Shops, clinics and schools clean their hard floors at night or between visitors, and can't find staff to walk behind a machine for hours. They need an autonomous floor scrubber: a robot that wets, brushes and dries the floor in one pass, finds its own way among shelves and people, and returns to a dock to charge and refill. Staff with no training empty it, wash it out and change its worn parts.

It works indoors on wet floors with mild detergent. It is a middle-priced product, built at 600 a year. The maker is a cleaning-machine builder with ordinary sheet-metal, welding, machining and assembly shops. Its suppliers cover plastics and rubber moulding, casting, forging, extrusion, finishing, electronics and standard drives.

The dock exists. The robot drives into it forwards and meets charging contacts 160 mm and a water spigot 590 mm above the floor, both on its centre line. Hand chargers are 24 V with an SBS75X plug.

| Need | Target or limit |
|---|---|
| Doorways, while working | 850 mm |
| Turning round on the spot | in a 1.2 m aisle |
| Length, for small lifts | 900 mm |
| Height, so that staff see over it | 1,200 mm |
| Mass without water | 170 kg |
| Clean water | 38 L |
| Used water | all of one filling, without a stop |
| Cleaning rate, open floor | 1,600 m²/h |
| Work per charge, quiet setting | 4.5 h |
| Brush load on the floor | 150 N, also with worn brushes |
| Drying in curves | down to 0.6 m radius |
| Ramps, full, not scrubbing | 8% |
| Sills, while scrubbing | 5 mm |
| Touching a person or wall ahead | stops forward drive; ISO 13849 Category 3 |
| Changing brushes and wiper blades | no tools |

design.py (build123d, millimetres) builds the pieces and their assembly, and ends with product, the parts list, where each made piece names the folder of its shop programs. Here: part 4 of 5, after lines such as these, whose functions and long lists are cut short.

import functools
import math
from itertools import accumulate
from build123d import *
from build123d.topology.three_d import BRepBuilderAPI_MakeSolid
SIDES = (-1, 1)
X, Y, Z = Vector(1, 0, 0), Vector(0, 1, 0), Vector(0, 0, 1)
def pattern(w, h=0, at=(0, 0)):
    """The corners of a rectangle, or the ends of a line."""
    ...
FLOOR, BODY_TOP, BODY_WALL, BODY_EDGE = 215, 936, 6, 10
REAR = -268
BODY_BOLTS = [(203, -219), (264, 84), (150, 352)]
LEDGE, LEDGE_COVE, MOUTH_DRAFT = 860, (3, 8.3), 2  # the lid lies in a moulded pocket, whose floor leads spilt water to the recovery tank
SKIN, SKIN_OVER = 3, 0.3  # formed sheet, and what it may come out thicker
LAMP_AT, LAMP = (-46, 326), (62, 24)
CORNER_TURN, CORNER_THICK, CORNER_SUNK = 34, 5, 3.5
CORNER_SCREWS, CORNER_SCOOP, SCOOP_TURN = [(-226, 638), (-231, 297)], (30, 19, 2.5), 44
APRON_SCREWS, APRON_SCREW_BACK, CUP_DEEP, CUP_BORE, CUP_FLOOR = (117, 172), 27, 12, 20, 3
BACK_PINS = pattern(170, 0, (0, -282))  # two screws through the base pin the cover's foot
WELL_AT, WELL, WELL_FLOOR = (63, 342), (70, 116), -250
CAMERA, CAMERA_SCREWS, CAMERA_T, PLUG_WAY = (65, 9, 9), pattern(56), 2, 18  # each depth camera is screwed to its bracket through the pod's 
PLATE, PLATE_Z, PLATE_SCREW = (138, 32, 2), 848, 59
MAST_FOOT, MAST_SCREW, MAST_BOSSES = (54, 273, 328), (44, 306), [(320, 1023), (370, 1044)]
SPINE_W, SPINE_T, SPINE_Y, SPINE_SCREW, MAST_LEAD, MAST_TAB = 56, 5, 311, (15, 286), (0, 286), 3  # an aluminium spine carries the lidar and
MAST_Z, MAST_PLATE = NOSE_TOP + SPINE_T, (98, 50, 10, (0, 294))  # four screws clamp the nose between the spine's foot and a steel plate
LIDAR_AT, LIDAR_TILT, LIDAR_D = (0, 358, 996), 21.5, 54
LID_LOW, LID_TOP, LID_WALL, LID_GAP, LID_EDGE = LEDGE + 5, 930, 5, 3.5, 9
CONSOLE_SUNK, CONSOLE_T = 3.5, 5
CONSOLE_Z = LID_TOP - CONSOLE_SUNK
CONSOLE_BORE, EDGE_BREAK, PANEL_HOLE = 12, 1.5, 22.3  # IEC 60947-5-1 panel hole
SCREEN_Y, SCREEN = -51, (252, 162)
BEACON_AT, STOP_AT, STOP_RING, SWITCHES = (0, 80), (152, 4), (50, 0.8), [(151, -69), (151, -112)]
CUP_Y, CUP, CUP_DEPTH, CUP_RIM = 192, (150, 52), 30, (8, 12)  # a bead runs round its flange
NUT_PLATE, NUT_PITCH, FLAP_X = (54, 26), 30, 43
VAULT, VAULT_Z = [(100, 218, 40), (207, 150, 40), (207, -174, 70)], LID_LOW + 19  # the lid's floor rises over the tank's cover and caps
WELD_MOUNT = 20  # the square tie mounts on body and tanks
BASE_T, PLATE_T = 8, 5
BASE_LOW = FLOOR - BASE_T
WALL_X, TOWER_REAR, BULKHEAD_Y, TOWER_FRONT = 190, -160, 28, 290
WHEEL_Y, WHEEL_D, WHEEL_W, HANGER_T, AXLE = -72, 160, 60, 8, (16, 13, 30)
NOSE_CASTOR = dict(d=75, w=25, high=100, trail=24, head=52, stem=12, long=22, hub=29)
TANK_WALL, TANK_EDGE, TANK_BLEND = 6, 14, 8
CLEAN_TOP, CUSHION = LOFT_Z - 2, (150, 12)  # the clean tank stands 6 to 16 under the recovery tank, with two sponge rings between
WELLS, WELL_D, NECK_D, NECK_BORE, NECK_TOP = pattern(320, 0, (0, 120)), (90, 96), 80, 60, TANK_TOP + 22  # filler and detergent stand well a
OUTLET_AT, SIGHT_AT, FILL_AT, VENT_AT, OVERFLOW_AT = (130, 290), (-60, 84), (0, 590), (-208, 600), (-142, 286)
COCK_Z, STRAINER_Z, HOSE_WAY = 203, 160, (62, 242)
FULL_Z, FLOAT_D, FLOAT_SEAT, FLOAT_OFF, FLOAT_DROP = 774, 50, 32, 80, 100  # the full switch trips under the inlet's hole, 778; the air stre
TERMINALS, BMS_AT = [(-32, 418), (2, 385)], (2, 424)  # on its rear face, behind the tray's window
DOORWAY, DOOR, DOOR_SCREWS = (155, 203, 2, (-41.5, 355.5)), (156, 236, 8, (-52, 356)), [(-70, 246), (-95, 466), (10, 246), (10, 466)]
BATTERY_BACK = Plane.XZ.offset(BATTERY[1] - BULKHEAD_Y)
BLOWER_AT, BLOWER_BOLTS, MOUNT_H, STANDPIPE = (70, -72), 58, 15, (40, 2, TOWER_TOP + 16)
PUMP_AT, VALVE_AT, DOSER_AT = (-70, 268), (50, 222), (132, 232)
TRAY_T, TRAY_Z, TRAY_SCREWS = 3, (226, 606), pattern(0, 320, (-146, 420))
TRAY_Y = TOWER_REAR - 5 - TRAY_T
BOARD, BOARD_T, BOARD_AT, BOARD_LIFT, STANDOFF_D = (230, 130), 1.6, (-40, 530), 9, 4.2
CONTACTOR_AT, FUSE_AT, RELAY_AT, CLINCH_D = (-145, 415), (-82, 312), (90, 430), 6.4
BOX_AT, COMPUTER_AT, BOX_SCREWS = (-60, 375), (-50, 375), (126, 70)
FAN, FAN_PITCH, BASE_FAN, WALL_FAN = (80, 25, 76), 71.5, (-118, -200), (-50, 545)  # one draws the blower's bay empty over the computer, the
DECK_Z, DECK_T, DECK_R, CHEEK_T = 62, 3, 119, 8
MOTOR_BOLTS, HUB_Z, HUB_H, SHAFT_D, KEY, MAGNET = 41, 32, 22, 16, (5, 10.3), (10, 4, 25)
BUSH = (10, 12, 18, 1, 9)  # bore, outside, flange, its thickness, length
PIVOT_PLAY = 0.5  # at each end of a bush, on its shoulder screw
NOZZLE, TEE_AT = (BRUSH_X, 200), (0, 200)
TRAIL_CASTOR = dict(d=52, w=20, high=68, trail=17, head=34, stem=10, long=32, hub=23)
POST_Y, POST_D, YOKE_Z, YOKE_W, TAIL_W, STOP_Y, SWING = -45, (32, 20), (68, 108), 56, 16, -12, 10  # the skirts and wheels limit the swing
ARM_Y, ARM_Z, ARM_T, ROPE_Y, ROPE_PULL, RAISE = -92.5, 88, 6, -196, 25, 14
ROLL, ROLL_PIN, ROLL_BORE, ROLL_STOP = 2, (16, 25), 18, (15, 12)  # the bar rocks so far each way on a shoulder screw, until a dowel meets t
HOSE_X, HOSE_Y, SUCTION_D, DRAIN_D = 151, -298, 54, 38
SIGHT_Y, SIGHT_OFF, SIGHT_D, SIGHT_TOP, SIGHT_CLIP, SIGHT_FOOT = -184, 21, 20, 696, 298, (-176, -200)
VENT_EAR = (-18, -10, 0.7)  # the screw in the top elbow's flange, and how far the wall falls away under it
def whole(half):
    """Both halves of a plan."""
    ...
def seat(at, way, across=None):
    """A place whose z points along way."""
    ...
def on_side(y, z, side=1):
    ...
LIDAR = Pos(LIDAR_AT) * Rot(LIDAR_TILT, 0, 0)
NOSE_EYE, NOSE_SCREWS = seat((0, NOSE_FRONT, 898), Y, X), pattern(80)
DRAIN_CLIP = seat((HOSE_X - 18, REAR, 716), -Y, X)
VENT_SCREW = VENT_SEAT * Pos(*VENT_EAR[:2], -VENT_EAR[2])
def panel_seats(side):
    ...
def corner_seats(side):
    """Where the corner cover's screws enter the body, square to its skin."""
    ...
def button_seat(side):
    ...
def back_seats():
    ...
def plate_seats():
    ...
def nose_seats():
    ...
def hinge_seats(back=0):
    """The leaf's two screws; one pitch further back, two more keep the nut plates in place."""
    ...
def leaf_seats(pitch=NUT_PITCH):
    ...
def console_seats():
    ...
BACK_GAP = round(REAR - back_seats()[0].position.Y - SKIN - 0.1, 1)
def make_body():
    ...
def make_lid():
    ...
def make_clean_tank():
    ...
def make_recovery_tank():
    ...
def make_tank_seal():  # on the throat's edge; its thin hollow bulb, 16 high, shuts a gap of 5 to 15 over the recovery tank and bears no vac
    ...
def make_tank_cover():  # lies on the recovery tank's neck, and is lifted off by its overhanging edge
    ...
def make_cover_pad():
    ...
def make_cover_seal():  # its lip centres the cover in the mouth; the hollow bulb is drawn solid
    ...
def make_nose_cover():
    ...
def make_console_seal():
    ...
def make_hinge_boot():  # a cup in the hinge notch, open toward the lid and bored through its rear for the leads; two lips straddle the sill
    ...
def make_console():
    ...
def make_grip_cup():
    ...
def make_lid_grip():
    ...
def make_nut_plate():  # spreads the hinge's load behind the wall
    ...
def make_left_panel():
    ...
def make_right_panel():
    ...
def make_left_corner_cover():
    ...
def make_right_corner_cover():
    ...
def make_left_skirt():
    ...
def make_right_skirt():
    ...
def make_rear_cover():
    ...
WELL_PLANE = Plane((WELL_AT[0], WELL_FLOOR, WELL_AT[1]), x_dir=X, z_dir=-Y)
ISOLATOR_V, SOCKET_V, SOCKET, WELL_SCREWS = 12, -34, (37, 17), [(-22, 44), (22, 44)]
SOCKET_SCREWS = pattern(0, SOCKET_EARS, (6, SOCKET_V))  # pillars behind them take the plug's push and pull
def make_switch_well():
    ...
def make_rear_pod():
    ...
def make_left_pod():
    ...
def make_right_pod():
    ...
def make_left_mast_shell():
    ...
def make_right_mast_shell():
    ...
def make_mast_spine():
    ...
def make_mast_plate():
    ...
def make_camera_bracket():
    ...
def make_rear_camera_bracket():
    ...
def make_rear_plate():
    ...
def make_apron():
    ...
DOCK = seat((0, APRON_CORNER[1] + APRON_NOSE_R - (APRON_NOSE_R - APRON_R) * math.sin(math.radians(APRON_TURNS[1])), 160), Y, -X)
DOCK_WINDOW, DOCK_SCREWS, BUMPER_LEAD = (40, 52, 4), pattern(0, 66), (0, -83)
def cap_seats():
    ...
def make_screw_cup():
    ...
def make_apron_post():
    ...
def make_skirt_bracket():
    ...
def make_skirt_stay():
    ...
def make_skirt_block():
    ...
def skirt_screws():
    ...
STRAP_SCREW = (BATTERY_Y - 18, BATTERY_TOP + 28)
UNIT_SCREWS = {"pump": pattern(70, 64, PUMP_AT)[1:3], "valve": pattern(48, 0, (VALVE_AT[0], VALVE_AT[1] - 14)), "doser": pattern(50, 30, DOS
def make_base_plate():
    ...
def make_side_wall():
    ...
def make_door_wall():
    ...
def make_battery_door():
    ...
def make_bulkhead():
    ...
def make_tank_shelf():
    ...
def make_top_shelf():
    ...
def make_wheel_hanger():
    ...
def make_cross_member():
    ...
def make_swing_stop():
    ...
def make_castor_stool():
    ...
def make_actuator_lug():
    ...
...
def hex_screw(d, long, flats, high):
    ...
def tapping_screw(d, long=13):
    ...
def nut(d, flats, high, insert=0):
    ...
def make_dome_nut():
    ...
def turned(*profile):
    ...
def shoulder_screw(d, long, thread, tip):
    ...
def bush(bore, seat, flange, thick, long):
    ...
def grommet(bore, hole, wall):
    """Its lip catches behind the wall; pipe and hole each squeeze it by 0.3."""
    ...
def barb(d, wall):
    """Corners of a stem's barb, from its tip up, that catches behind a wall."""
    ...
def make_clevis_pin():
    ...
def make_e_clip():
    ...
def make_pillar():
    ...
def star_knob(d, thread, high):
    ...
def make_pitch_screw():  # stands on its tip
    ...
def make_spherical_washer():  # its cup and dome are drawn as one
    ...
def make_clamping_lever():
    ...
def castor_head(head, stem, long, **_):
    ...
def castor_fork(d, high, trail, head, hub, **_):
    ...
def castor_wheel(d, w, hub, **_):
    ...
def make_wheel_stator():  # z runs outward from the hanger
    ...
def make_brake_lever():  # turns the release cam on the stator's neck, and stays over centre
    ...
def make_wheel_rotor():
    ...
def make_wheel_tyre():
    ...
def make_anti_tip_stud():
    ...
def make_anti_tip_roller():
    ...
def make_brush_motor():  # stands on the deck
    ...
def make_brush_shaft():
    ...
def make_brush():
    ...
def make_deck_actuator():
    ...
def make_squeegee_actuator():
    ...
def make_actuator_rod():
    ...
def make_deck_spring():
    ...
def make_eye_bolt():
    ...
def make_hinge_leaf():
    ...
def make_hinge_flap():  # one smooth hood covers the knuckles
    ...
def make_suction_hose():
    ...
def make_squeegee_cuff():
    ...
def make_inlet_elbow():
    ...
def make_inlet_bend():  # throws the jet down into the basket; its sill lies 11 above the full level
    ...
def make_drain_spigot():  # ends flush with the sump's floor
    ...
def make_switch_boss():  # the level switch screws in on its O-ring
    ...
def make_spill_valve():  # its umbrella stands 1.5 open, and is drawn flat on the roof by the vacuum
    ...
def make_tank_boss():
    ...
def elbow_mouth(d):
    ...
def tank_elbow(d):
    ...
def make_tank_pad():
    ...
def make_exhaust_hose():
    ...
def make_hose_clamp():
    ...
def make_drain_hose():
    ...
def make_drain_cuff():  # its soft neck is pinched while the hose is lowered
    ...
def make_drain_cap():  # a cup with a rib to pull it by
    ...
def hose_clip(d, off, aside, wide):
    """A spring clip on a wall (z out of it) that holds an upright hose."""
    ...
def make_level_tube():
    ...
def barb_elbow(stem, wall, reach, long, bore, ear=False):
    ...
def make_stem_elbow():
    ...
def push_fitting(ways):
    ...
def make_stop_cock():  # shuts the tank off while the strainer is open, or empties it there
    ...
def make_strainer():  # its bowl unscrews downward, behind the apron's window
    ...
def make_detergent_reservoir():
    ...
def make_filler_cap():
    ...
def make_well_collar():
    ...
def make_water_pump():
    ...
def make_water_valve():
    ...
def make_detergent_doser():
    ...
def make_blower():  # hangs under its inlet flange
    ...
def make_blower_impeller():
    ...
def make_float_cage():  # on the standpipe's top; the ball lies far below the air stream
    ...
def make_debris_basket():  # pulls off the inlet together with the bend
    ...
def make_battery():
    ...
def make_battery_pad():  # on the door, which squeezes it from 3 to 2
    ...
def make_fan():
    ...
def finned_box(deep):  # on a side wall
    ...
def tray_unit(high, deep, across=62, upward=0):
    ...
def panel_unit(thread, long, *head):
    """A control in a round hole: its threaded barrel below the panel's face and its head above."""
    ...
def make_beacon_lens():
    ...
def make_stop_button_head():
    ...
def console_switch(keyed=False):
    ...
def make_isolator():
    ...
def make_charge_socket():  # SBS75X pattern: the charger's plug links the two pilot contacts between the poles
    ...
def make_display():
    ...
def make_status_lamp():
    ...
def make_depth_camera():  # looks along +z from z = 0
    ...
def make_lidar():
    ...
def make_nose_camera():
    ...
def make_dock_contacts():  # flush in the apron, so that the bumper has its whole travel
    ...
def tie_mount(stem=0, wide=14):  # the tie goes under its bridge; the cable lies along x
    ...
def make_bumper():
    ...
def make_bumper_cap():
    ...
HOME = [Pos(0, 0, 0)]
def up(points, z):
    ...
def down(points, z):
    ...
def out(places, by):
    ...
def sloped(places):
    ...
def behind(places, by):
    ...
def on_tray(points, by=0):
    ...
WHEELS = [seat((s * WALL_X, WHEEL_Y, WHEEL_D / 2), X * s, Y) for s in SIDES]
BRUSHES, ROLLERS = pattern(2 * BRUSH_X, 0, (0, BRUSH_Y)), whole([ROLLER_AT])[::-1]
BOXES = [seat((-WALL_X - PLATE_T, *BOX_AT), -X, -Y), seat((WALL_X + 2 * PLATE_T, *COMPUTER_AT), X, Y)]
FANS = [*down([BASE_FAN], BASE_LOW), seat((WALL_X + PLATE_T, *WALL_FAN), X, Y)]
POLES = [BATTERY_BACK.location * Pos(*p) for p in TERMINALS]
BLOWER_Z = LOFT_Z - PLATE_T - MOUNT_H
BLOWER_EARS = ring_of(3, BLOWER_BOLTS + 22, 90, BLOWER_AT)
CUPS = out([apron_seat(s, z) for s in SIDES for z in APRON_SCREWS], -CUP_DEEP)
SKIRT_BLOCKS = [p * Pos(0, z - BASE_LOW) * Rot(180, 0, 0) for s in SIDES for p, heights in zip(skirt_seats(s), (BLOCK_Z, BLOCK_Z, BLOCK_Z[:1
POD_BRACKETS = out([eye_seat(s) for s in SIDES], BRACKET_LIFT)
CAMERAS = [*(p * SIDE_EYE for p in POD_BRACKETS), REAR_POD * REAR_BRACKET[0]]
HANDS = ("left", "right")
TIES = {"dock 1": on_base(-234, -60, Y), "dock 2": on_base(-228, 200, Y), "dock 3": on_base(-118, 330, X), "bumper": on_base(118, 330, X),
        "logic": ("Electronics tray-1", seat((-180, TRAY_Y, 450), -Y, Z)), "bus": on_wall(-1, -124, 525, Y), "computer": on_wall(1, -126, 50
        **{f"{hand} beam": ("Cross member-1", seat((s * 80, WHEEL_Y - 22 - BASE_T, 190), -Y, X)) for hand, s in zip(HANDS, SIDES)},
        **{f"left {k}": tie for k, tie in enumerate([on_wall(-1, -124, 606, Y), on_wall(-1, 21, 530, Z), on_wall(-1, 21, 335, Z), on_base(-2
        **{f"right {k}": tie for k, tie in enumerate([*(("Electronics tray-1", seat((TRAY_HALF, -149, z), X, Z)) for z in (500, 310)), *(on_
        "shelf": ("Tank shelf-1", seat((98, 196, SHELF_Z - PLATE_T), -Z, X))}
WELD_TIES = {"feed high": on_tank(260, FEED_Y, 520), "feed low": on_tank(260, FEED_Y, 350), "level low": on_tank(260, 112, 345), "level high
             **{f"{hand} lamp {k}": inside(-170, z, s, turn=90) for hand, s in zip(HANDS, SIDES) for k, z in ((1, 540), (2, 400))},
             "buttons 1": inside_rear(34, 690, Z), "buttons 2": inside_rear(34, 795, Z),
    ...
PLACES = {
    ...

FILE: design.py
    "Screw M5x8": {
        "plate": out(plate_seats(), PLATE[2]), "console": out(console_seats(), CONSOLE_T / 2), "clips": out([DRAIN_CLIP, on_side(SIGHT_Y, SIGHT_CLIP, -1)], 1),
        "tray": [seat((s * TRAY_HALF, y, z), X * s) for s in SIDES for y, z in TRAY_SCREWS], "tray units": on_tray(UNIT_NUTS, 2),
        **{name: [box * Pos(u, v, 2) for u, v in pattern(*BOX_SCREWS)] for name, box in zip(("drive", "computer"), BOXES)},
        "well": [WELL_PLANE.location * Pos(u, v) for u, v in WELL_SCREWS], "blower": sloped(down(BLOWER_EARS, BLOWER_Z - 3))},
    "Screw M5x10": {
        "left panel": out(panel_seats(-1), SKIN_OVER), "right panel": out(panel_seats(1), SKIN_OVER), "nose": out(nose_seats(), 4), "vent": out([VENT_SCREW], VENT_EAR[2] + 3),
        "corners": out(corner_seats(-1) + corner_seats(1), CORNER_THICK - CORNER_SCOOP[2]), "skirts": down([(p.X, p.Y) for p in skirt_screws()], BASE_LOW - PLATE_T),
        "blocks": out(SKIRT_BLOCKS, PLATE_T), "dock": [DOCK * Pos(*p) for p in DOCK_SCREWS], "caps": out(cap_seats(), 5), "socket": [WELL_PLANE.location * Pos(u, v, 2) for u, v in SOCKET_SCREWS],
        "door": [seat((WALL_X + 2 * PLATE_T, *p), X) for p in DOOR_SCREWS], "actuator": up(pattern(56, 0, (0, ROPE_Y)), FLOOR + 4), "strap": [seat((s * (WALL_X + PLATE_T), *STRAP_SCREW), X * s) for s in SIDES]},
    "Screw M5x20": up(whole([MAST_SCREW]), MAST_Z + MAST_TAB),
    "Screw M5x16": {"spine": up(whole([SPINE_SCREW]), MAST_Z), "hinge": out(hinge_seats(), 2), "keepers": hinge_seats(NUT_PITCH), "flap": out(leaf_seats(), 2), **{name: down(row, BASE_LOW) for name, row in UNIT_SCREWS.items()}},
    "Nut plate": {"body": behind(hinge_seats(NUT_PITCH / 2), BODY_WALL + 0.1), "lid": behind(leaf_seats(0), LID_WALL + 0.1)},

    "Screw M6x16": {"body": down(whole(BODY_BOLTS), BASE_LOW), "cover": down(BACK_PINS, BASE_LOW)},
    "Screw M5x30": out(back_seats(), SKIN_OVER),
    "Screw M6x12": {
        "motors": down(MOTOR_SCREWS, DECK_Z), "hubs": down(BRUSHES, HUB_Z - 1.6), "apron": out(CUPS, CUP_FLOOR)},
}


def groups(name):
    places = PLACES.get(name, HOME)
    return places if isinstance(places, dict) else {"": places}


def placed(name, part):
    return [place * part for row in groups(name).values() for place in row]


def copies(*names):
    """Copy names with their places: "Peg" gives all, "Peg/rear" one group, "Peg-2" one copy."""
    found = {}
    for name in names:
        piece, _, group = name.partition("/")
        stem, _, number = piece.rpartition("-")
        piece = stem if number.isdigit() else piece
        rows = [(key, place) for key, row in groups(piece).items() for place in row]
        found |= {f"{piece}-{k}": place for k, (key, place) in enumerate(rows, 1) if group in ("", key) and (not number.isdigit() or k == int(number))}
    return found


def named(*names):
    return list(copies(*names))


def welded_to(host):
    return ", ".join(mount for mount, (on, _) in zip(named("Weld mount"), WELD_TIES.values()) if on == f"{host}-1")


def of_side(name, k):
    """The left (1) or the right (2) half of these copies."""
    row = named(name)
    return ", ".join(row[(k - 1) * len(row) // 2:k * len(row) // 2])


def put(names, way=Z, travel=60, **more):
    return {"put": [n for name in names.split(", ") for n in ([name] if name[0] == "@" else named(name))], "from": list(way), "travel": travel, **more}


def led(names, *path):
    return {"put": put(names)["put"], "path": [list(move) for move in path]}


def driven(name, travel=15, way=1):
    """One step for each direction in which these copies go in along their own axes."""
    steps = {}
    for copy, place in copies(*name.split(", ")).items():
        steps.setdefault(tuple(round(way * v, 5) for v in place.z_axis.direction), []).append(copy)
    return [{"put": row, "from": list(axis), "travel": travel} for axis, row in steps.items()]


def group(name, *steps):
    return {"group": name, "steps": list(steps)}


def join(some, others, how):
    """Joins copies one to one, or shares them out evenly among the others."""
    some, others = named(*some.split(", ")), named(*others.split(", "))
    return [[copy, others[k * len(others) // len(some)], how] for k, copy in enumerate(some)]


def hinge(name, on, moves, at, axis, **more):
    return {"name": name, "type": "hinge", "on": on, "moves": moves, "at": list(at), "axis": list(axis), **more}


def made(material, finish, **more):
    return {"material": material, "finish": finish, **more}


def unit(name, material, finish, grams, *threads, **more):
    return {"bought": name, "material": material, "finish": finish, "grams": grams, **({"threads": list(threads)} if threads else {}), **more}


def thread(male, d, low, high, at=(0, 0), pitch=None):
    return {"male": male, "d": d, "pitch": pitch or {3: 0.5, 4: 0.7, 5: 0.8, 6: 1, 8: 1.25, 10: 1.5, 12: 1.75, 16: 2, 22: 1}[d], "from": [*at, low], "to": [*at, high]}


STEEL, STAINLESS, BLACK, TANK = made("mild steel S235", "black paint"), made("stainless steel 304", "stainless steel"), made("ABS", "#303032 plastic"), made("HDPE", "#2d2d2f plastic")
GLOSS, GREY, RED = made("ABS", "#1c1c1e plastic"), made("ABS", "#565d60 paint"), made("rubber NR", "#f0401c rubber")
ANODISED = made("aluminium 5052-H32", "black anodised aluminium")
HUB_MOTOR = "hub servo wheel 160 x 60, 24 V 200 W, 12 N m, with Hall commutation, encoder, holding brake and hand release"
GEAR_MOTOR = "DC gear motor 24 V 150 W, helical gearbox 11:1, 270 rpm, keyed 16 shaft"
DECK_UNIT, ROPE_UNIT = "linear actuator 24 V, 500 N, 10 mm/s, stroke 50", "linear actuator with front flange 24 V, 300 N, 10 mm/s, stroke 50"
BIG_CASTOR, SMALL_CASTOR = "swivel castor 75 x 25 polyurethane, stem M12, 100 kg", "swivel castor 52 x 20 grey rubber, stem M10 x 32, 40 kg"
HINGE_UNIT, FLOAT_UNIT = "torque hinge 176 long, 12 N m, with stop heel", "float shut-off with cage and filter sock, 40 pipe"
BEACON_UNIT, STOP_UNIT = "LED beacon 24 V 2 W amber, 22 mount", "emergency stop button 22 mm, 36 head, twist release, 2 NC"
BLOWER_UNIT, STUD_ROLLER = "bypass vacuum motor 24 V 300 W, 18000 rpm, with foam exhaust silencer", "stud roller 26 x 14 nylon, M8, 80 kg"


# ---------------------------------------------------------------- wiring
# The control board's sockets: kind, place of pin 1, nets
# NC is an empty way that keys a plug: the full switch's, at J13, is too wide for the lamps' 24 V sockets
SOCKETS = {"J1": ("XT90", (-26, -41), "GND +24VM"), "J2": ("VH", (-107, 7), "+24V +24V"), "J3": ("XH", (96, -20), "+24V GND STOPPED GUARDED BUMPER GND"), "J4": ("XH", (-107, 25), "CAN_H CAN_L STOPPED GUARDED"),
           "J5": ("XT60", (16, -24), "BRUSH_L BRUSH_L+"), "J6": ("XT60", (48, -24), "BRUSH_R BRUSH_R+"), "J7": ("XT60", (80, -24), "BLOWER BLOWER+"), "J8": ("XH", (-98, -47), "STOPPED COIL"),
           "J9": ("XH", (-107, 43), "+24VA PUMP FLOW GND +24VA VALVE"), "J10": ("XH", (86, 10), "DECK_A DECK_B +24VA DOSER EMPTY GND FILLED GND"), "J11": ("VH", (-11, -44), "SQUEEGEE_A SQUEEGEE_B"),
           "J12": ("XH", (94, 34), "+24V GND CAN_H CAN_L +24V GND"), "J13": ("XH", (-18.5, 56), "FULL GND NC"), "J14": ("XH", (14, 56), "+24V STOPPED STOP GND +24V BEACON START GND MODE GND"),
           "J15": ("XH", (54, 56), "BUTTON_L GND BUTTON_R GND"), "J16": ("XH", (-46, 56), "+24V LAMPS"), "J17": ("XH", (84, 56), "+24V LAMPS"), "J18": ("XH", (98, -48), "CAN_H CAN_L"), "J19": ("XH", (106, -35), "CHARGER GND")}
BLOCK_X, UNIT_Y, DRIVE_X, BOX_TOP, BOX_LOW = FUSE_AT[0], TRAY_Y - 19, WALL_X + PLATE_T + 16, BOX_AT[1] + 50, BOX_AT[1] - 50
MOUNTS = dict(zip([*TIES, *WELD_TIES], named("Tie mount", "Weld mount")))
COVER_PLUG = [-6, -256, 638]  # the rear cover's camera parts here, behind the hatch


def socket(ref, **more):
    return {"board": "Control board-1", "ref": ref, "keyed": "labelled with its socket's number", **more}


def late(ref):
    """The board's end of a loom that is tied into the body on the bench."""
    return {ref: socket(ref, after="@body")}


def end(on, by, at, out, row=None, **more):
    return {"on": on, "by": by, "at": list(at), "out": list(out), **({"row": list(row)} if row else {}), **more}


def lead(on, place, z=0, way=-1, by="lead", **more):
    """The wires that a unit comes with, or its plug, leaving it along its own axis."""
    return end(on, by, (place * Pos(0, 0, z)).position, place.z_axis.direction * way, place.x_axis.direction, **more)


def fused(side, z, row=Z, **more):
    return end("Fuse block-1", "ferrule", (BLOCK_X + side * 23, UNIT_Y, z), X * side, row, **more)


def tie(mount, d, **more):
    place = copies(mount)[mount]
    return {"tie": mount, "at": list((place * Pos(0, 0, 4.7 + d / 2)).position), "along": list(place.x_axis.direction), **more}


def pair(plus, size, amps, minus="GND"):
    return [[plus, "a.1", "b.1", f"{size} red", amps], [minus, "a.2", "b.2", f"{size} black", amps]]


def from_socket(ref, size, *loads):
    """Two wires to each load (its end, amps), from the socket's pins in turn."""
    nets = SOCKETS[ref][2].split()
    colour = lambda net: "red" if "+" in net else "black" if net == "GND" else "white" if net.endswith(("_B", "_H")) else "blue"
    return [[net, f"{ref}.{k + 1}", f"{loads[k // 2][0]}.{k % 2 + 1 + 2 * [name for name, _ in loads[:k // 2]].count(loads[k // 2][0])}", f"{size} {colour(net)}", loads[k // 2][1]] for k, net in enumerate(nets) if net != "NC"]


def harness(name, after, d, ends, *runs, holds=None, cover=None, **more):
    """Runs name their ends, ties and holds, with the fitter's points between; FREE has the length of each stretch."""
    lengths = iter(FREE.get(name, [0] * 30))
    via = lambda run: [item for k, stop in enumerate(run, 1) for item in ([list(stop)] if not isinstance(stop, str) else [stop, next(lengths)] if k < len(run) else [stop])]
    stops = [stop for run in runs for stop in run if isinstance(stop, str)]
    return {"name": name, "after": after, "ends": {**{stop: socket(stop) for stop in stops if stop in SOCKETS}, **ends}, "holds": {**{stop: tie(MOUNTS[stop], d) for stop in stops if stop in MOUNTS}, **(holds or {})},
            "runs": [{"via": via(run), "cover": cover} if cover else via(run) for run in runs], **more}


def hose(name, after, a, b, *points, size=(6, 4), **holds):
    return harness(name, after, size[0], {"a": end(a[0], "fitting", *a[1:]), "b": end(b[0], "fitting", *b[1:])}, ["a", *points, "b"], holds=holds, cables=[{"kind": "PU hose {}x{}".format(*size), "d": size[0], "from": "a", "to": "b"}])


def mouth(copy, at):
    """A fitting whose tube leaves along its own x."""
    place = copies(copy)[copy]
    return copy, (place * at).position, place.x_axis.direction


def data(name, after, port, source, *via, by="USB-C", kind="USB cable", **holds):
    """A ready-made lead from a sensor to one of the six ports on the computer's top."""
    y = COMPUTER_AT[0] - 45 + 18 * port
    plug = end("Computer-1", by, (DRIVE_X + 10, y, BOX_TOP), Z, X, keyed="labelled", after="@lid")
    return harness(name, after, 4, {"a": source, "b": plug}, ["a", *via, (DRIVE_X + 26, y, BOX_TOP + 80), "b"], holds=holds, cables=[{"kind": kind, "d": 3.6, "from": "a", "to": "b", "amps": 0.6}])


def wheel_cable(k, y, *via):
    cores = [*((net, f"{colour} 1.5 mm2", 10) for net, colour in zip("UVW", ("yellow", "green", "blue"))), ("BRAKE+", "orange", 0.5), ("BRAKE-", "brown", 0.5),
             ("+5V", "red", 0.1), ("0V", "black", 0.1), ("ENCODER_A", "white", 0.1), ("ENCODER_B", "grey", 0.1), ("THERMISTOR", "violet", 0.1),
             *((f"HALL_{phase}", colour, 0.1) for phase, colour in zip("UVW", ("yellow", "green", "blue")))]
    ends = {"a": end("Wheel drive-1", "Mini-Fit 2x7", (-DRIVE_X, y, BOX_LOW), -Z, Y, keyed="coloured housings", fitted_in_place=True, amps=13, mm2=1.5), "b": lead(f"Wheel stator-{k + 1}", WHEELS[k], -AXLE[2])}
    return harness(f"{HANDS[k].title()} wheel", "@apron", 7, ends, ["a", *via, "b"],
                   cables=[{"kind": "13x0.14 cable", "d": 7, "from": "a", "to": "b", "cores": [[f"{HANDS[k][0].upper()}_{net}", str(n), str(n), *rest] for n, (net, *rest) in enumerate(cores, 1)]}])  # the motor's own cable of 3 x 1.5 and 10 x 0.14 mm2


def level_plug(copy, **more):
    return lead(copy, copies(copy)[copy], 5, 1, "JST XH 2", **more)


def drip_loop(x):
    return [(x, -222, 572), (x, -245, 590), (x, -243, 622)]


def brush_lead(k):
    way = Vector(SIDES[k], -1).normalized()
    return end(f"Brush motor-{k + 1}", "lead", Vector(*BRUSHES[k], 245) + way * 22, way, Z.cross(way))


def control_lead(copy, way=-X):
    return end(copy, "lead", copies(copy)[copy].position - Z * 27 + way * 11, way, Z.cross(way))


def pod_lead(k):
    return lead(f"Depth camera-{k + 1}", CAMERAS[k], -CAMERA[2], by="USB-C", exit=list(-POD_BRACKETS[k].z_axis.direction))


def lamp_loom(k, ref, *via):
    s, hand = SIDES[k], HANDS[k]
    return harness(f"{hand.title()} lamp", "Nose cover-1", 3, {**late(ref), "lamp": lead(f"Status lamp-{k + 1}", on_side(*LAMP_AT, s), -12, by="JST PA 2")},
                   [ref, *via, f"{hand} lamp 1", f"{hand} lamp 2", (s * 240, -140, 300), (s * 244, -70, 310), "lamp"], wires=from_socket(ref, "AWG22", ("lamp", 0.05)))


FREE = {"Tank hose": [255], "Pump hose": [100], "Reservoir hose": [180, 180, 205], "Detergent hose": [150], "Deck hose": [210], "Left nozzle hose": [76], "Right nozzle hose": [76],
        "Level hose": [405], "Vent hose": [240], "Battery minus": [130], "Battery plus": [155], "Isolator lead": [150], "Charge leads": [275], "Dock leads": [260, 270, 205, 220],
        "Contactor feed": [59], "Board feed": [86], "Logic feed": [120, 190], "Coil leads": [42], "Edge relay": [95], "Battery bus": [165], "Charger pilot": [240], "Fan leads": [60],
        "Drive feed": [185], "Drive bus": [145, 155], "Left wheel": [375], "Right wheel": [340, 165, 205], "Left side": [205, 52, 95, 200, 205, 205, 155, 95, 145, 290],
        "Right side": [175, 95, 170, 200, 140, 105, 155, 190, 160, 195, 125, 205, 80, 165, 120, 100, 235, 280], "Blower leads": [285], "Squeegee lift": [190],
        "Computer feed": [250, 125, 80], "Tank full switch": [190, 105], "Handle buttons": [180, 110, 170, 80, 80], "Left lamp": [255, 145, 235], "Right lamp": [305, 145, 235],
        "Console": [255, 280, 130, 125, 200, 80, 100], "Rear camera tail": [195], "Rear camera lead": [85, 235, 110, 160], "Screen lead": [120, 262, 100, 150, 200, 280],
        "Left camera lead": [145, 150, 158, 152, 230, 285], "Right camera lead": [225, 285], "Nose camera lead": [160, 240, 205, 285], "Lidar lead": [285, 245, 165, 280]}
HARNESSES = [
    # Water
    hose("Tank hose", "@deck", ("Strainer-1", (OUTLET_AT[0], OUTLET_AT[1] - 30, STRAINER_Z - 18), -Y), ("Water pump-1", (PUMP_AT[0] + 50, 262, 266), X), (108, 226, 150), (*HOSE_WAY, 211), (40, 254, 262)),
    hose("Pump hose", "@deck", ("Water pump-1", (-36, PUMP_AT[1] - 25, 232), -Y), ("Water valve-1", (VALVE_AT[0] - 17, 206, 230), -X), (-22, 211, 231)),
    hose("Reservoir hose", "Detergent reservoir-1", mouth("Detergent reservoir-1", Pos(15, 0, -6)), ("Detergent doser-1", (DOSER_AT[0] + 20, DOSER_AT[1] + 10, 250), X), (226, 151, 618), (251, 160, 595), "feed high", "feed low", (238, 196, 285), (200, 238, 252)),
    hose("Detergent hose", "@deck", ("Detergent doser-1", (DOSER_AT[0] - 20, DOSER_AT[1] + 15, 240), -X), ("Water pump-1", (PUMP_AT[0] + 50, 284, 240), X), (80, 262, 240), (40, 284, 240)),
    hose("Deck hose", "@deck", ("Water valve-1", (VALVE_AT[0], VALVE_AT[1] - 7, 194), Y), ("Water tee-1", (0, TEE_AT[1] + 20, 79), Y), (44, 262, 178), (25, 282, 136), (6, 264, 95)),
    *(hose(f"{hand.title()} nozzle hose", "@deck", ("Water tee-1", (s * 20, TEE_AT[1], 79), X * s), (f"Nozzle-{k}", (s * (NOZZLE[0] - 20), NOZZLE[1], 79), -X * s)) for k, (hand, s) in enumerate(zip(HANDS, SIDES), 1)),
    hose("Level hose", "@tray", mouth("Level elbow-1", elbow_mouth(12)), ("Foot elbow-1", (*SIGHT_FOOT, FLOOR + 3.3), Z), (-135, 84, 286), (-178, 30, 282), (-183, -18, 278), (-178, -100, 278), (-174, -166, 273), size=(12, 9)),  # the level tube, pulled off at its top, drains the clean tank
    hose("Vent hose", "@switch well", mouth("Tank elbow-1", elbow_mouth(6)), mouth("Stem elbow-1", Pos(14.5, 0, 5.5)), (-260, -2, 612), (-257, -60, 655), (-250, -130, 690)),
    # Power
    harness("Battery minus", "Terminal bolt-1", 7.3, {"a": end("Battery-1", "ring M8", POLES[0].position, -Z, -Y), "b": fused(1, 335)},
            ["a", (-32, -166, 384), (-32, -188, 360), "b"], wires=[["GND", "a.1", "b.1", "16 mm2 black", 51]]),
    harness("Battery plus", "@switch well", 7.3, {"a": lead("Main fuse-1", POLES[1], 18, 1, "ferrule"), "b": end("Isolator-1", "ring M8", (69, WELL_FLOOR + 36, 360), Z, Y)},
            ["a", (6, -172, 392), (40, -212, 412), "b"], wires=[["BATTERY+", "a.1", "b.1", "16 mm2 red", 51]]),
    harness("Isolator lead", "@switch well", 7.3, {"a": end("Isolator-1", "ferrule", (58, WELL_FLOOR + 22, 354), -X), "b": fused(1, 300)},
            ["a", (0, -228, 350), (-30, -206, 318), "b"], wires=[["BUS+", "a.1", "b.1", "16 mm2 red", 51]]),
    harness("Charge leads", "@switch well", 8, {"a": lead("Charge socket-1", PLACES["Charge socket"][0], -24, pitch=8), "b": fused(1, 276, pitch=8)},
            ["a", (76, -202, 308), (92, -196, 290), (80, -204, 250), (50, -222, 236), (0, -226, 240), (-28, -200, 268), "b"], wires=pair("CHARGE+", "6 mm2", 26)),
    harness("Dock leads", "@apron", 9.6, {"a": fused(-1, 284, pitch=8), "b": lead("Dock contacts-1", DOCK, -16, pitch=6)},
            ["a", (-170, -187, 292), (-210, -180, 280), (-232, -150, 250), "dock 1", "dock 2", (-200, 296, 226), "dock 3", (-40, 338, 238), (-5, 341, 212), (-2, 356, 168), "b"], wires=pair("DOCK+", "6 mm2", 26)),
    harness("Contactor feed", "@tray", 14.6, {"a": fused(-1, 342, Y, pitch=12), "b": end("Contactor-1", "ferrule", (CONTACTOR_AT[0], UNIT_Y, CONTACTOR_AT[1] - 30), -Z, Y, pitch=12)},
            ["a", "b"], wires=[[net, f"a.{k}", f"b.{k}", "16 mm2 red", 48] for k, net in enumerate(("BUS+", "MOTORS+"), 1)]),
    harness("Board feed", "@tray", 9, {"b": end("Fuse block-1", "ferrule", (BLOCK_X + 8, UNIT_Y, FUSE_AT[1] + 45), Z, -X, pitch=12)}, ["J1", "b"], wires=from_socket("J1", "AWG8 silicone", ("b", 32))),
    harness("Logic feed", "@apron", 5.1, {"b": fused(-1, 324, pitch=6)}, ["J2", (-172, -204, 520), "logic", (-180, -182, 350), "b"], wires=from_socket("J2", "1 mm2", ("b", 1.8))),
    harness("Coil leads", "@tray", 3, {"b": end("Contactor-1", "ferrule", (CONTACTOR_AT[0] + 10, TRAY_Y - 36, CONTACTOR_AT[1] + 30), Z, X, pitch=5)}, ["J8", "b"], wires=from_socket("J8", "AWG22", ("b", 0.35))),
    harness("Edge relay", "@tray", 4.5, {"b": end("Edge relay-1", "ferrule", (RELAY_AT[0], UNIT_Y, RELAY_AT[1] + 18), Z, X, pitch=4)}, ["J3", (84, -212, 490), "b"], wires=from_socket("J3", "AWG22", ("b", 0.1), ("b", 0.35), ("b", 0.01))),
    harness("Battery bus", "Terminal bolt-1", 3, {"b": lead("Battery-1", BATTERY_BACK.location * Pos(*BMS_AT), way=1, by="JST XH 2")}, ["J18", (36, -208, 464), (6, -176, 428), "b"], cover="twisted", wires=from_socket("J18", "AWG24", ("b", 0.1))),
    harness("Charger pilot", "@switch well", 3, {"b": lead("Charge socket-1", PLACES["Charge socket"][0] * Pos(14, 4), -24)}, ["J19", (84, -224, 470), (96, -214, 400), (92, -200, 335), "b"],
            wires=[["CHARGER", "J19.1", "b.3", "AWG22 blue", 0.01], ["GND", "J19.2", "b.4", "AWG22 black", 0.01]]),
    harness("Fan leads", "@apron", 3, {"a": end("Fuse block-1", "ferrule", (BLOCK_X - 14, UNIT_Y, FUSE_AT[1] - 45), -Z, X, pitch=5), "b": lead("Fan-1", FANS[0] * Pos(12, -6))}, ["a", "b"], wires=pair("+24V", "AWG22", 0.13)),
    # Drives
    harness("Drive feed", "@apron", 9.6, {"a": fused(-1, 305, pitch=8), "b": end("Wheel drive-1", "ferrule", (-DRIVE_X, BOX_AT[0] - 56, BOX_AT[1]), -Y, Z, pitch=8)}, ["a", (-170, -192, 318), (-212, -168, 360), "b"], wires=pair("WHEELS+", "6 mm2", 19)),
    harness("Drive bus", "@apron", 3.5, {"b": end("Wheel drive-1", "JST XH 4", (-DRIVE_X, -40, BOX_TOP), Z, Y)}, ["J4", (-170, -204, 552), (-203, -176, 532), "bus", (-208, -55, 495), "b"], cover="twisted", wires=from_socket("J4", "AWG24", ("b", 0.1), ("b", 0.1))),
    wheel_cable(0, -96, (-212, -120, 262), (-212, -146, 212), (-196, -156, 170), (-134, -135, 105), (-114, -95, 84)),
    wheel_cable(1, -56, (-216, -84, 262), (-222, -140, 240), (-218, -155, 211), (-185, -168, 184), (-130, -130, 190), "left beam", "right beam", (126, -116, 160), (108, -100, 105), (124, -76, 82)),
    harness("Left side", "@apron", 8, {"brush": brush_lead(0), "pump": end("Water pump-1", "lead", (PUMP_AT[0] - 55, PUMP_AT[1] - 10, 245), -X, Y), "valve": end("Water valve-1", "lead", (VALVE_AT[0] - 13, 208, 256), -X, Z)},
            ["J5", (-50, -232, 530), (-120, -222, 575), "fork"], ["J9", (-150, -204, 580), "fork"], ["fork", (-204, -174, 598), "left 1", (-205, -20, 590), "left 2", "left 3"],
            ["left 3", (-214, 26, 290), (-206, 62, 256), (-170, 92, 246), "brush"], ["left 3", (-206, 24, 255), "left 4", "left 5"],
            ["left 5", (-192, 216, 238), (-160, 254, 245), "pump"], ["left 5", (-192, 208, 238), (-100, 212, 250), (0, 200, 256), "valve"],
            holds={"fork": {"at": [-176, -200, 590], "along": [-0.8, 0.6, 0]}}, cover="braid",
            wires=[["BRUSH_L", "J5.1", "brush.2", "1.5 mm2 flex blue", 7], ["BRUSH_L+", "J5.2", "brush.1", "1.5 mm2 flex red", 7]]  # crossed, so that the left brush turns against the right one
            + from_socket("J9", "AWG22", ("pump", 0.9), ("pump", 0.05), ("valve", 0.2))),
    harness("Right side", "@apron", 8.5, {"brush": brush_lead(1), "lift": end("Deck actuator-1", "lead", (22, 128, 262), X, Z), "doser": end("Detergent doser-1", "lead", (DOSER_AT[0] + 14, DOSER_AT[1] - 20, 243), X, Y),
                                        **{name: level_plug(copy, after=copy) for name, copy in zip(("empty", "filled"), named("Level switch"))}, "edge": lead("Bumper-1", DOCK * Pos(*BUMPER_LEAD), by="M8 3", exit=list(Z)), "relay": end("Edge relay-1", "ferrule", (RELAY_AT[0] + 23, UNIT_Y + 4, RELAY_AT[1]), X, Z, pitch=4)},
            ["J6", (24, -230, 525), (80, -208, 574), "fork"], ["J10", (78, -202, 556), "fork"], ["fork", (200, -176, 570), "right 1", "right 2", (210, -140, 245), "right 3", "right 4", "right 5"], ["relay", (170, -180, 420), (206, -162, 370), "right 2"],
            ["right 4", (208, 70, 246), (170, 92, 246), "brush"], ["right 4", (232, 90, 246), (246, 112, 295), "level low"], ["level low", (254, 116, 385), (274, 98, 365), "empty"], ["level low", "level high", (268, 104, 580), "filled"],
            ["right 5", (192, 200, 256), (150, 198, 286), "shelf", (52, 170, 275), "lift"], ["right 5", (192, 206, 240), "doser"],
            ["right 5", (206, 290, 224), "bumper", (40, 340, 234), (7, 346, 212), (22, 372, 160), "edge"],
            holds={"fork": {"at": [120, -186, 586], "along": [1, 0, 0]}}, cover="braid",
            wires=[*from_socket("J6", "1.5 mm2 flex", ("brush", 7)), *from_socket("J10", "AWG22", ("lift", 2), ("doser", 0.2), ("empty", 0.01), ("filled", 0.01)),
                   ["EDGE_A", "relay.1", "edge.1", "AWG22 brown", 0.01], ["EDGE_B", "relay.2", "edge.3", "AWG22 white", 0.01]]),  # the edge lies between contacts 1 and 3 of its IEC 61076-2-104 plug
    harness("Blower leads", "@apron", 6.5, {"b": end("Blower-1", "lead", (BLOWER_AT[0] + 46, BLOWER_AT[1], 505), X, Z)}, ["J7", (62, -226, 508), (104, -198, 524), (146, -178, 540), (152, -110, 514), "b"], wires=from_socket("J7", "AWG12 silicone", ("b", 13))),
    harness("Squeegee lift", "@apron", 4, {"b": end("Squeegee actuator-1", "lead", (14, ROPE_Y, FLOOR + 124), Z, X)}, ["J11", (-36, -220, 464), (6, -214, 400), "b"], wires=from_socket("J11", "0.75 mm2", ("b", 2))),
    harness("Computer feed", "@apron", 4.5, {"b": end("Computer-1", "JST XH 4", (DRIVE_X + 10, COMPUTER_AT[0] - 56, 400), -Y, Z, after="@door"), "fan": end("Fan-2", "lead", (DRIVE_X - 4, WALL_FAN[0] - 30, WALL_FAN[1] - FAN[0] / 2), -Z, Y)},
            ["J12", (96, -196, 562), (190, -180, 552), (214, -140, 545), "computer", (218, -138, 430), "b"], ["computer", (207, -108, 478), "fan"],
            cover="twisted", wires=from_socket("J12", "AWG22", ("b", 2.7), ("b", 0.1), ("fan", 0.13))),
    # Switches and lamps
    # Each lead that comes down to the board dips round the drip shield's edge, below its socket
    harness("Tank full switch", "@apron", 3, {"b": level_plug("Full switch-1")}, ["J13", *drip_loop(-54), (-54, -216, 660), "full", (-46, -232, 750), "b"], wires=from_socket("J13", "AWG22", ("b", 0.01))),
    harness("Handle buttons", "Nose cover-1", 4, late("J15") | {hand: lead(f"Handle button-{k}", button_seat(s), -18) for k, (hand, s) in enumerate(zip(HANDS, SIDES), 1)},
            ["J15", *drip_loop(30), "buttons 1", "buttons 2", (34, -256, 834), (30, -296, 838), (14, -334, 856), "fork"], *(["fork", (s * 30, -342, 908), hand] for hand, s in zip(HANDS, SIDES)),
            holds={"fork": {"at": [0, -340, 884], "along": [0, 0, 1]}},
            wires=from_socket("J15", "AWG24", ("left", 0.01), ("right", 0.01))),
    lamp_loom(0, "J16", (-110, -236, 588), (-200, -222, 580)),
    lamp_loom(1, "J17", (70, -236, 576), (126, -252, 568), (205, -218, 580)),
    harness("Console", "Nose cover-1", 6, {**late("J14"), "stop": control_lead("Stop button-1"), "beacon": control_lead("Beacon base-1", -Y), "start": control_lead("Console switch-1"), "key": control_lead("Key switch-1")},
            ["J14", *drip_loop(-24), (-20, -232, 645), "wall", (-10, -252, 820), (-7, -286, 862), (-6, -264, 882), (-4, -234, 887), "lid", (20, -100, 897), "fork"],
            ["fork", (104, -20, 897), "stop"], ["fork", (70, 0, 897), (4, 44, 899), "beacon"], ["fork", (110, -66, 899), "key"], ["fork", (104, -78, 897), (118, -108, 901), "start"],
            holds={"wall": tie("Push mount-1", 7), "lid": tie("Push mount-3", 7, after="@lid"), "fork": {"at": [70, -80, 896], "along": [0.9, 0.44, 0]}}, cover="braid",
            wires=from_socket("J14", "AWG22 flex", ("stop", 0.35), ("stop", 0.01), ("beacon", 0.1), ("start", 0.01), ("key", 0.01))),
    # Sensors and screen
    harness("Rear camera tail", "@rear cover", 4, {"a": lead("Depth camera-3", CAMERAS[2], -CAMERA[2], by="USB-C", after="Depth camera-3"), "b": {"by": "USB-C", "at": COVER_PLUG, "out": list(-X), "mates": "Rear camera lead.a"}},
            ["a", (-14, -277, 742), (-36, -278, 712), (-56, -278, 664), (-60, -262, 638), "b"], cables=[{"kind": "USB cable", "d": 3.6, "from": "a", "to": "b", "amps": 0.6}]),
    data("Rear camera lead", "Nose cover-1", 0, {"by": "USB-C", "at": COVER_PLUG, "out": list(X), "mates": "Rear camera tail.b"}, (48, -255, 655), "rear 1", (172, -254, 680), (226, -210, 668), "rear 2", "rear 3"),
    data("Screen lead", "Nose cover-1", 1, end("Display-1", "USB-C", (-20, SCREEN_Y, CONSOLE_Z - 16), -Z, X, exit=list(-Y)), (-4, -118, 904), "lid", (4, -234, 887), (6, -264, 882), (7, -288, 860), (10, -252, 820), "wall", (34, -246, 722),
         "screen 1", (160, -254, 718), "screen 2", (252, -150, 735), (264, -100, 748), "screen 3", lid=tie("Push mount-4", 4, after="@lid"), wall=tie("Push mount-2", 4)),
    data("Left camera lead", "Pod screw-4", 2, pod_lead(0), (-240, -176, 805), (-236, -196, 755), "across 1", (-160, -254, 738), "across 2", (0, -236, 738), "across 3", (160, -254, 738), "across 4", (252, -150, 755), (264, -88, 766), "across 5"),
    data("Right camera lead", "Pod screw-4", 3, pod_lead(1), (242, -158, 815), (262, -76, 784), "pod"),
    data("Nose camera lead", "Nose cover-1", 4, lead("Nose camera-1", NOSE_EYE), (16, 304, 892), (60, 276, 888), "nose 1", (205, 216, 858), (246, 200, 836), "nose 2", (272, 22, 775), "nose 3"),
    data("Lidar lead", "@spine", 5, lead("Lidar-1", LIDAR * seat((0, -LIDAR_D / 2, 7), -Y, X), way=1), (0, 308, 978), (0, 288, 956), (0, 286, 922), (10, 282, 884), (60, 266, 872), "lidar 1", (205, 228, 852), (244, 220, 826), (258, 190, 780), "lidar 2", (272, 40, 755), "lidar 3",
         by="RJ45", kind="Cat6"),
]


if __name__ == "__main__":
    assembly = Compound(children=[
        *placed("Base plate", make_base_plate()),  # Base plate
        *placed("Side wall", make_side_wall()),  # Side wall
        *placed("Door wall", make_door_wall()),  # Door wall
        *placed("Bulkhead", make_bulkhead()),  # Bulkhead
        *placed("Tank shelf", make_tank_shelf()),  # Tank shelf
        *placed("Top shelf", make_top_shelf()),  # Top shelf
        *placed("Wheel hanger", make_wheel_hanger()),  # Wheel hanger
        *placed("Cross member", make_cross_member()),  # Cross member
        *placed("Swing stop", make_swing_stop()),  # Swing stop
        *placed("Centring guide", make_centring_guide()),  # Centring guide
        *placed("Castor stool", make_castor_stool()),  # Castor stool
        *placed("Actuator lug", make_actuator_lug()),  # Actuator lug
        *placed("Swing post", make_swing_post()),  # Swing post
        *placed("Apron post", make_apron_post()),  # Apron post
        *placed("Apron", make_apron()),  # Apron
        *placed("Screw cup", make_screw_cup()),  # Screw cup
        *placed("Bumper", make_bumper()),  # Bumper
        *placed("Bumper cap", make_bumper_cap()),  # Bumper cap
        *placed("Dock contacts", make_dock_contacts()),  # Dock contacts
        *placed("Wheel stator", make_wheel_stator()),  # Wheel stator
        *placed("Wheel rotor", make_wheel_rotor()),  # Wheel rotor
        *placed("Wheel tyre", make_wheel_tyre()),  # Wheel tyre
        *placed("Brake lever", make_brake_lever()),  # Brake lever
        *placed("Axle nut", nut(16, 24, 14.8, 19.6)),  # Axle nut
        *placed("Anti-tip stud", make_anti_tip_stud()),  # Anti-tip stud
        *placed("Anti-tip roller", make_anti_tip_roller()),  # Anti-tip roller
        *placed("Nose castor head", castor_head(**NOSE_CASTOR)),  # Nose castor head
        *placed("Nose castor fork", castor_fork(**NOSE_CASTOR)),  # Nose castor fork
        *placed("Nose castor wheel", castor_wheel(**NOSE_CASTOR)),  # Nose castor wheel
        *placed("Castor nut", nut(12, 18, 10.8, 14.4)),  # Castor nut
        *placed("Deck plate", make_deck_plate()),  # Deck plate
        *placed("Deck rim", make_deck_rim()),  # Deck rim
        *placed("Splash guard", make_splash_guard()),  # Splash guard
        *placed("Deck cheek", make_deck_cheek()),  # Deck cheek
        *placed("Deck lug", make_deck_lug()),  # Deck lug
        *placed("Deck link", make_deck_link()),  # Deck link
        *placed("Pivot bush", bush(*BUSH)),  # Pivot bush
        *placed("Pivot screw", shoulder_screw(BUSH[0], BUSH[4] + 2 * PIVOT_PLAY, 8, 8)),  # Pivot screw
        *placed("Brush motor", make_brush_motor()),  # Brush motor
        *placed("Brush shaft", make_brush_shaft()),  # Brush shaft
        *placed("Brush hub", make_brush_hub()),  # Brush hub
        *placed("Magnet", turned((0, 0), (MAGNET[0] / 2, 0), (MAGNET[0] / 2, MAGNET[1]), (0, MAGNET[1]))),  # Magnet
        *placed("Hub washer", tube(24, 8.8, 1.6)),  # Hub washer
        *placed("Brush", make_brush()),  # Brush
        *placed("Deck actuator", make_deck_actuator()),  # Deck actuator
        *placed("Deck actuator rod", make_actuator_rod()),  # Deck actuator rod
        *placed("Deck spring", make_deck_spring()),  # Deck spring
        *placed("Clevis pin", make_clevis_pin()),  # Clevis pin
        *placed("E-clip", make_e_clip()),  # E-clip
        *placed("Nozzle", push_fitting(1)),  # Nozzle
        *placed("Water tee", push_fitting(2)),  # Water tee
        *placed("Swing yoke", make_swing_yoke()),  # Swing yoke
        *placed("Yoke bush", bush(POST_D[1], YOKE_BORE, 30, 1.5, 16.5)),  # Yoke bush
        *placed("Roll block", make_roll_block()),  # Roll block
        *placed("Roll bush", bush(ROLL_PIN[0], ROLL_BORE, 24, 1.5, 12)),  # Roll bush
        *placed("Roll screw", shoulder_screw(*ROLL_PIN, 12, 18)),  # Roll screw
        *placed("Roll dowel", turned((0, 0), (DOWEL[0] / 2, 0), (DOWEL[0] / 2, DOWEL[1]), (0, DOWEL[1]))),  # Roll dowel
        *placed("Wide washer", tube(28, 9.8, 2)),  # Wide washer
        *placed("Post screw", button_screw(8, 16)),  # Post screw
        *placed("Squeegee arm", make_squeegee_arm()),  # Squeegee arm

        *placed("Arm cheek", make_arm_cheek()),  # Arm cheek
        *placed("Eye bolt", make_eye_bolt()),  # Eye bolt
        *placed("Squeegee actuator", make_squeegee_actuator()),  # Squeegee actuator
        *placed("Squeegee actuator rod", make_actuator_rod()),  # Squeegee actuator rod
        *placed("Bar top", make_bar_top()),  # Bar top
        *placed("Bar rear strip", make_bar_rear_strip()),  # Bar rear strip
        *placed("Bar front strip", make_bar_front_strip()),  # Bar front strip
        *placed("Suction stub", make_suction_stub()),  # Suction stub
        *placed("Lever bridge", make_lever_bridge()),  # Lever bridge
        *placed("Castor bracket", make_castor_bracket()),  # Castor bracket
        *placed("Roller post", make_roller_post()),  # Roller post
        *placed("Weld stud", turned((0, 0), (4, 0), (4, 24), (3, 25), (0, 25))),  # Weld stud
        *placed("Blade carrier", make_blade_carrier()),  # Blade carrier
        *placed("Peg", turned((0, 0), (2.5, 0), (2.5, 10), (0, 10))),  # Peg
        *placed("Rear blade", make_rear_blade()),  # Rear blade
        *placed("Front blade", make_front_blade()),  # Front blade
        *placed("Clamping lever", make_clamping_lever()),  # Clamping lever
        *placed("Arm knob", turned((4, 0), (15, 0), (15, 18, 2), (0, 18), (0, 15), (4, 15))),  # Arm knob
        *placed("Spherical washer", make_spherical_washer()),  # Spherical washer
        *placed("Pitch screw", make_pitch_screw()),  # Pitch screw
        *placed("Pitch nut", nut(6, 10, 3)),  # Pitch nut
        *placed("Bubble level", turned((0, 0), (9, 0), (9, 12, 1.5), (0, 12))),  # Bubble level
        *placed("Tip roller", make_tip_roller()),  # Tip roller
        *placed("Dome nut", make_dome_nut()),  # Dome nut
        *placed("Squeegee castor head", castor_head(**TRAIL_CASTOR)),  # Squeegee castor head
        *placed("Squeegee castor fork", castor_fork(**TRAIL_CASTOR)),  # Squeegee castor fork
        *placed("Squeegee castor wheel", castor_wheel(**TRAIL_CASTOR)),  # Squeegee castor wheel
        *placed("Jam nut", nut(10, 16, 5)),  # Jam nut
        *placed("Castor knob", star_knob(38, 10, 26)),  # Castor knob
        *placed("Clean tank", make_clean_tank()),  # Clean tank
        *placed("Recovery tank", make_recovery_tank()),  # Recovery tank
        *placed("Tank pad", make_tank_pad()),  # Tank pad
        *placed("Tank washer", tube(36, 13.8, 2)),  # Tank washer
        *placed("Tank cushion", tube(CUSHION[0], (CUSHION[0] - NECK_D) / 2 + 0.5, CUSHION[1])),  # Tank cushion
        *placed("Tank nut", nut(8, 13, 6.8, 9.2)),  # Tank nut
        *placed("Tank insert", turned((3, 0), (5.1, 0), (5.1, -11), (0, -11), (0, -9.5), (3, -9.5))),  # Tank insert
        *placed("Tank boss", make_tank_boss()),  # Tank boss
        *placed("Outlet pipe", make_outlet_pipe()),  # Outlet pipe
        *placed("Overflow pipe", make_overflow_pipe()),  # Overflow pipe
        *placed("Stop cock", make_stop_cock()),  # Stop cock
        *placed("Strainer", make_strainer()),  # Strainer
        *placed("Tank elbow", tank_elbow(6)),  # Tank elbow
        *placed("Level elbow", tank_elbow(12)),  # Level elbow
        *placed("Detergent reservoir", make_detergent_reservoir()),  # Detergent reservoir
        *placed("Well collar", make_well_collar()),  # Well collar
        *placed("Filler cap", make_filler_cap()),  # Filler cap
        *placed("Level switch", panel_unit(16, 45, (12, 0), (12, 5), (0, 5))),  # Level switch
        *placed("Full switch", panel_unit(16, 55, (12, 0), (12, 5), (0, 5))),  # Full switch
        *placed("Switch boss", make_switch_boss()),  # Switch boss
        *placed("Spill valve", make_spill_valve()),  # Spill valve
        *placed("Inlet grommet", grommet(46, 54, TANK_WALL)),  # Inlet grommet
        *placed("Tank grommet", grommet(16, 25, TANK_WALL)),  # Tank grommet
        *placed("Fill coupling", turned((5, -52), (8, -52), (8, -12), *barb(21, BODY_WALL + 2.2), (10.5, 0), (13, 0), (20, 1), (20, 4), (15, 14), (12, 14), (5, 4))),  # Fill coupling
        *placed("Standpipe grommet", grommet(STANDPIPE[0], 48, TANK_WALL)),  # Standpipe grommet
        *placed("Standpipe", make_standpipe()),  # Standpipe
        *placed("Float cage", make_float_cage()),  # Float cage
        *placed("Float ball", Sphere(FLOAT_D / 2)),  # Float ball
        *placed("Debris basket", make_debris_basket()),  # Debris basket
        *placed("Blower", make_blower()),  # Blower
        *placed("Blower impeller", make_blower_impeller()),  # Blower impeller
        *placed("Rubber mount", turned((2.5, 0), (7.5, 0), (7.5, MOUNT_H), (2.5, MOUNT_H), (2.5, MOUNT_H + PLATE_T), (0, MOUNT_H + PLATE_T), (0, 6), (2.5, 6))),  # Rubber mount
        *placed("Water pump", make_water_pump()),  # Water pump
        *placed("Water valve", make_water_valve()),  # Water valve
        *placed("Detergent doser", make_detergent_doser()),  # Detergent doser
        *placed("Battery", make_battery()),  # Battery
        *placed("Battery stool", make_battery_stool()),  # Battery stool
        *placed("Battery frame", make_battery_frame()),  # Battery frame
        *placed("Battery strap", make_battery_strap()),  # Battery strap
        *placed("Battery door", make_battery_door()),  # Battery door
        *placed("Battery pad", make_battery_pad()),  # Battery pad
        *placed("Electronics tray", make_electronics_tray()),  # Electronics tray
        *placed("Drip shield", make_drip_shield()),  # Drip shield
        *placed("Shield screw", button_screw(4, 6)),  # Shield screw
        *placed("Standoff", tube(STANDOFF_D, 0.6, BOARD_LIFT + TRAY_T)),  # Standoff
        *placed("Clinch nut", turned((2.5, -0.9), (3.2, -0.9), (3.2, 0), (4.35, 0), (4.35, 2), (2.5, 2))),  # Clinch nut
        *placed("Control board", make_control_board()),  # Control board
        *placed("Board screw", button_screw(3, 6)),  # Board screw
        *placed("Contactor", tray_unit(60, 44)),  # Contactor
        *placed("Main fuse", turned((0, -10), (4, -10), (4, 0), (11, 0), (11, 18, 2), (0, 18))),  # Main fuse
        *placed("Terminal bolt", hex_screw(8, 12, 13, 5.3)),  # Terminal bolt
        *placed("Fuse block", tray_unit(90, 34, 0, 106)),  # Fuse block
        *placed("Edge relay", tray_unit(36, 28)),  # Edge relay
        *placed("Wheel drive", finned_box(32)),  # Wheel drive
        *placed("Computer", finned_box(40)),  # Computer
        *placed("Fan", make_fan()),  # Fan
        *placed("Fan screw", button_screw(4, 30)),  # Fan screw
        *placed("Tie mount", tie_mount()),  # Tie mount
        *placed("Weld mount", tie_mount(wide=WELD_MOUNT)),  # Weld mount
        *placed("Lead grommet", grommet(27, 32, BASE_T)),  # Lead grommet
        *placed("Push mount", tie_mount(5)),  # Push mount
        *placed("Pillar", make_pillar()),  # Pillar
        *placed("Body", make_body()),  # Body
        *placed("Insert", turned((2.5, 0), (3, 0), (3, -6), (2.5, -6))),  # Insert
        *placed("Left panel", make_left_panel()),  # Left panel
        *placed("Right panel", make_right_panel()),  # Right panel
        *placed("Status lamp", make_status_lamp()),  # Status lamp
        *placed("Left corner cover", make_left_corner_cover()),  # Left corner cover
        *placed("Right corner cover", make_right_corner_cover()),  # Right corner cover
        *placed("Left skirt", make_left_skirt()),  # Left skirt
        *placed("Right skirt", make_right_skirt()),  # Right skirt
        *placed("Skirt bracket", make_skirt_bracket()),  # Skirt bracket
        *placed("Skirt stay", make_skirt_stay()),  # Skirt stay
        *placed("Skirt block", make_skirt_block()),  # Skirt block
        *placed("Rear cover", make_rear_cover()),  # Rear cover
        *placed("Cover spacer", tube(10, 2.3, BACK_GAP)),  # Cover spacer
        *placed("Switch well", make_switch_well()),  # Switch well
        *placed("Isolator", make_isolator()),  # Isolator
        *placed("Charge socket", make_charge_socket()),  # Charge socket
        *placed("Rear pod", make_rear_pod()),  # Rear pod
        *placed("Left pod", make_left_pod()),  # Left pod
        *placed("Right pod", make_right_pod()),  # Right pod
        *placed("Depth camera", make_depth_camera()),  # Depth camera
        *placed("Camera bracket", make_camera_bracket()),  # Camera bracket
        *placed("Rear camera bracket", make_rear_camera_bracket()),  # Rear camera bracket
        *placed("Sensor screw", button_screw(3, 12)),  # Sensor screw
        *placed("Nose camera", make_nose_camera()),  # Nose camera
        *placed("Mast screw", tapping_screw(4.8)),  # Mast screw
        *placed("Pod screw", tapping_screw(4.2, 16)),  # Pod screw
        *placed("Left mast shell", make_left_mast_shell()),  # Left mast shell
        *placed("Right mast shell", make_right_mast_shell()),  # Right mast shell
        *placed("Mast spine", make_mast_spine()),  # Mast spine
        *placed("Mast plate", make_mast_plate()),  # Mast plate
        *placed("Lidar", make_lidar()),  # Lidar
        *placed("Rear plate", make_rear_plate()),  # Rear plate
        *placed("Nose cover", make_nose_cover()),  # Nose cover
        *placed("Handle button", turned((0, -18), (7.8, -18), *barb(16.2, BODY_WALL + 0.8), (8.1, 0), (9.5, 0), (9.5, 4), (7.5, 5), (7.5, 8, 2), (0, 8))),  # Handle button
        *placed("Suction hose", make_suction_hose()),  # Suction hose
        *placed("Squeegee cuff", make_squeegee_cuff()),  # Squeegee cuff
        *placed("Inlet elbow", make_inlet_elbow()),  # Inlet elbow
        *placed("Inlet bend", make_inlet_bend()),  # Inlet bend
        *placed("Drain spigot", make_drain_spigot()),  # Drain spigot
        *placed("Exhaust hose", make_exhaust_hose()),  # Exhaust hose
        *placed("Hose clamp", make_hose_clamp()),  # Hose clamp
        *placed("Drain hose", make_drain_hose()),  # Drain hose
        *placed("Drain cuff", make_drain_cuff()),  # Drain cuff
        *placed("Drain cap", make_drain_cap()),  # Drain cap
        *placed("Drain clip", hose_clip(DRAIN_D + 1, REAR - HOSE_Y, 20.4, 22)),  # Drain clip
        *placed("Level tube", make_level_tube()),  # Level tube
        *placed("Tube clip", hose_clip(SIGHT_D, SIGHT_OFF, 0, 18)),  # Tube clip
        *placed("Vent elbow", barb_elbow(12, BODY_WALL + 0.8, SIGHT_OFF, 34, 6, ear=True)),  # Vent elbow
        *placed("Stem elbow", make_stem_elbow()),  # Stem elbow
        *placed("Foot elbow", barb_elbow(16, BASE_T + 0.3, 15, 30, 7)),  # Foot elbow
        *placed("Lid", make_lid()),  # Lid
        *placed("Tank seal", make_tank_seal()),  # Tank seal
        *placed("Tank cover", make_tank_cover()),  # Tank cover
        *placed("Cover seal", make_cover_seal()),  # Cover seal
        *placed("Cover pad", make_cover_pad()),  # Cover pad
        *placed("Lid buffer", turned((0, -BODY_WALL - 3.5), *barb(6, BODY_WALL + 0.5), (3, 0), (7, 0), (6, LID_LOW - LEDGE + 0.3), (0, LID_LOW - LEDGE + 0.3))),  # Lid buffer
        *placed("Hinge leaf", make_hinge_leaf()),  # Hinge leaf
        *placed("Hinge flap", make_hinge_flap()),  # Hinge flap
        *placed("Hinge boot", make_hinge_boot()),  # Hinge boot
        *placed("Console", make_console()),  # Console
        *placed("Console seal", make_console_seal()),  # Console seal
        *placed("Display", make_display()),  # Display
        *placed("Beacon base", panel_unit(22, 30, (36, 0), (35, 2), (26.95, 2), (26.15, 5), (0, 5))),  # Beacon base
        *placed("Beacon lens", make_beacon_lens()),  # Beacon lens
        *placed("Stop button", panel_unit(22, 34, (17.5, 0), (17.5, 2.5, 1), (15, 2.5), (15, 16), (0, 16))),  # Stop button
        *placed("Stop button head", make_stop_button_head()),  # Stop button head
        *placed("Stop ring", tube(STOP_RING[0], (STOP_RING[0] - PANEL_HOLE) / 2, STOP_RING[1])),  # Stop ring
        *placed("Console switch", console_switch()),  # Console switch
        *placed("Key switch", console_switch(keyed=True)),  # Key switch
        *placed("Panel nut", nut(22, 26, 4)),  # Panel nut
        *placed("Grip cup", make_grip_cup()),  # Grip cup
        *placed("Lid grip", make_lid_grip()),  # Lid grip
        *placed("Grip spacer", tube(12, 3.8, LID_TOP - CUP_DEPTH - VAULT_Z - LID_WALL - 0.2)),  # Grip spacer
        *placed("Grip screw", hex_screw(4, 45, 7, 2.8)),  # Grip screw
        *placed("Lever sleeve", make_lever_sleeve()),  # Lever sleeve
        *placed("Nut plate", make_nut_plate()),  # Nut plate
        *placed("Screw M5x8", button_screw(5, 8)),  # Screw M5x8
        *placed("Screw M5x10", button_screw(5, 10)),  # Screw M5x10
        *placed("Screw M5x16", button_screw(5, 16)),  # Screw M5x16
        *placed("Screw M5x20", button_screw(5, 20)),  # Screw M5x20
        *placed("Screw M5x30", button_screw(5, 30)),  # Screw M5x30
        *placed("Screw M6x12", button_screw(6, 12)),  # Screw M6x12
        *placed("Screw M6x16", button_screw(6, 16)),  # Screw M6x16
    ])

    pieces = {
        "Base plate": STEEL,
        "Side wall": STEEL,
        "Door wall": STEEL,
        "Bulkhead": STEEL,
        "Tank shelf": STEEL,
        "Top shelf": STEEL,
        "Wheel hanger": STEEL,
        "Cross member": STEEL,
        "Swing stop": STEEL,
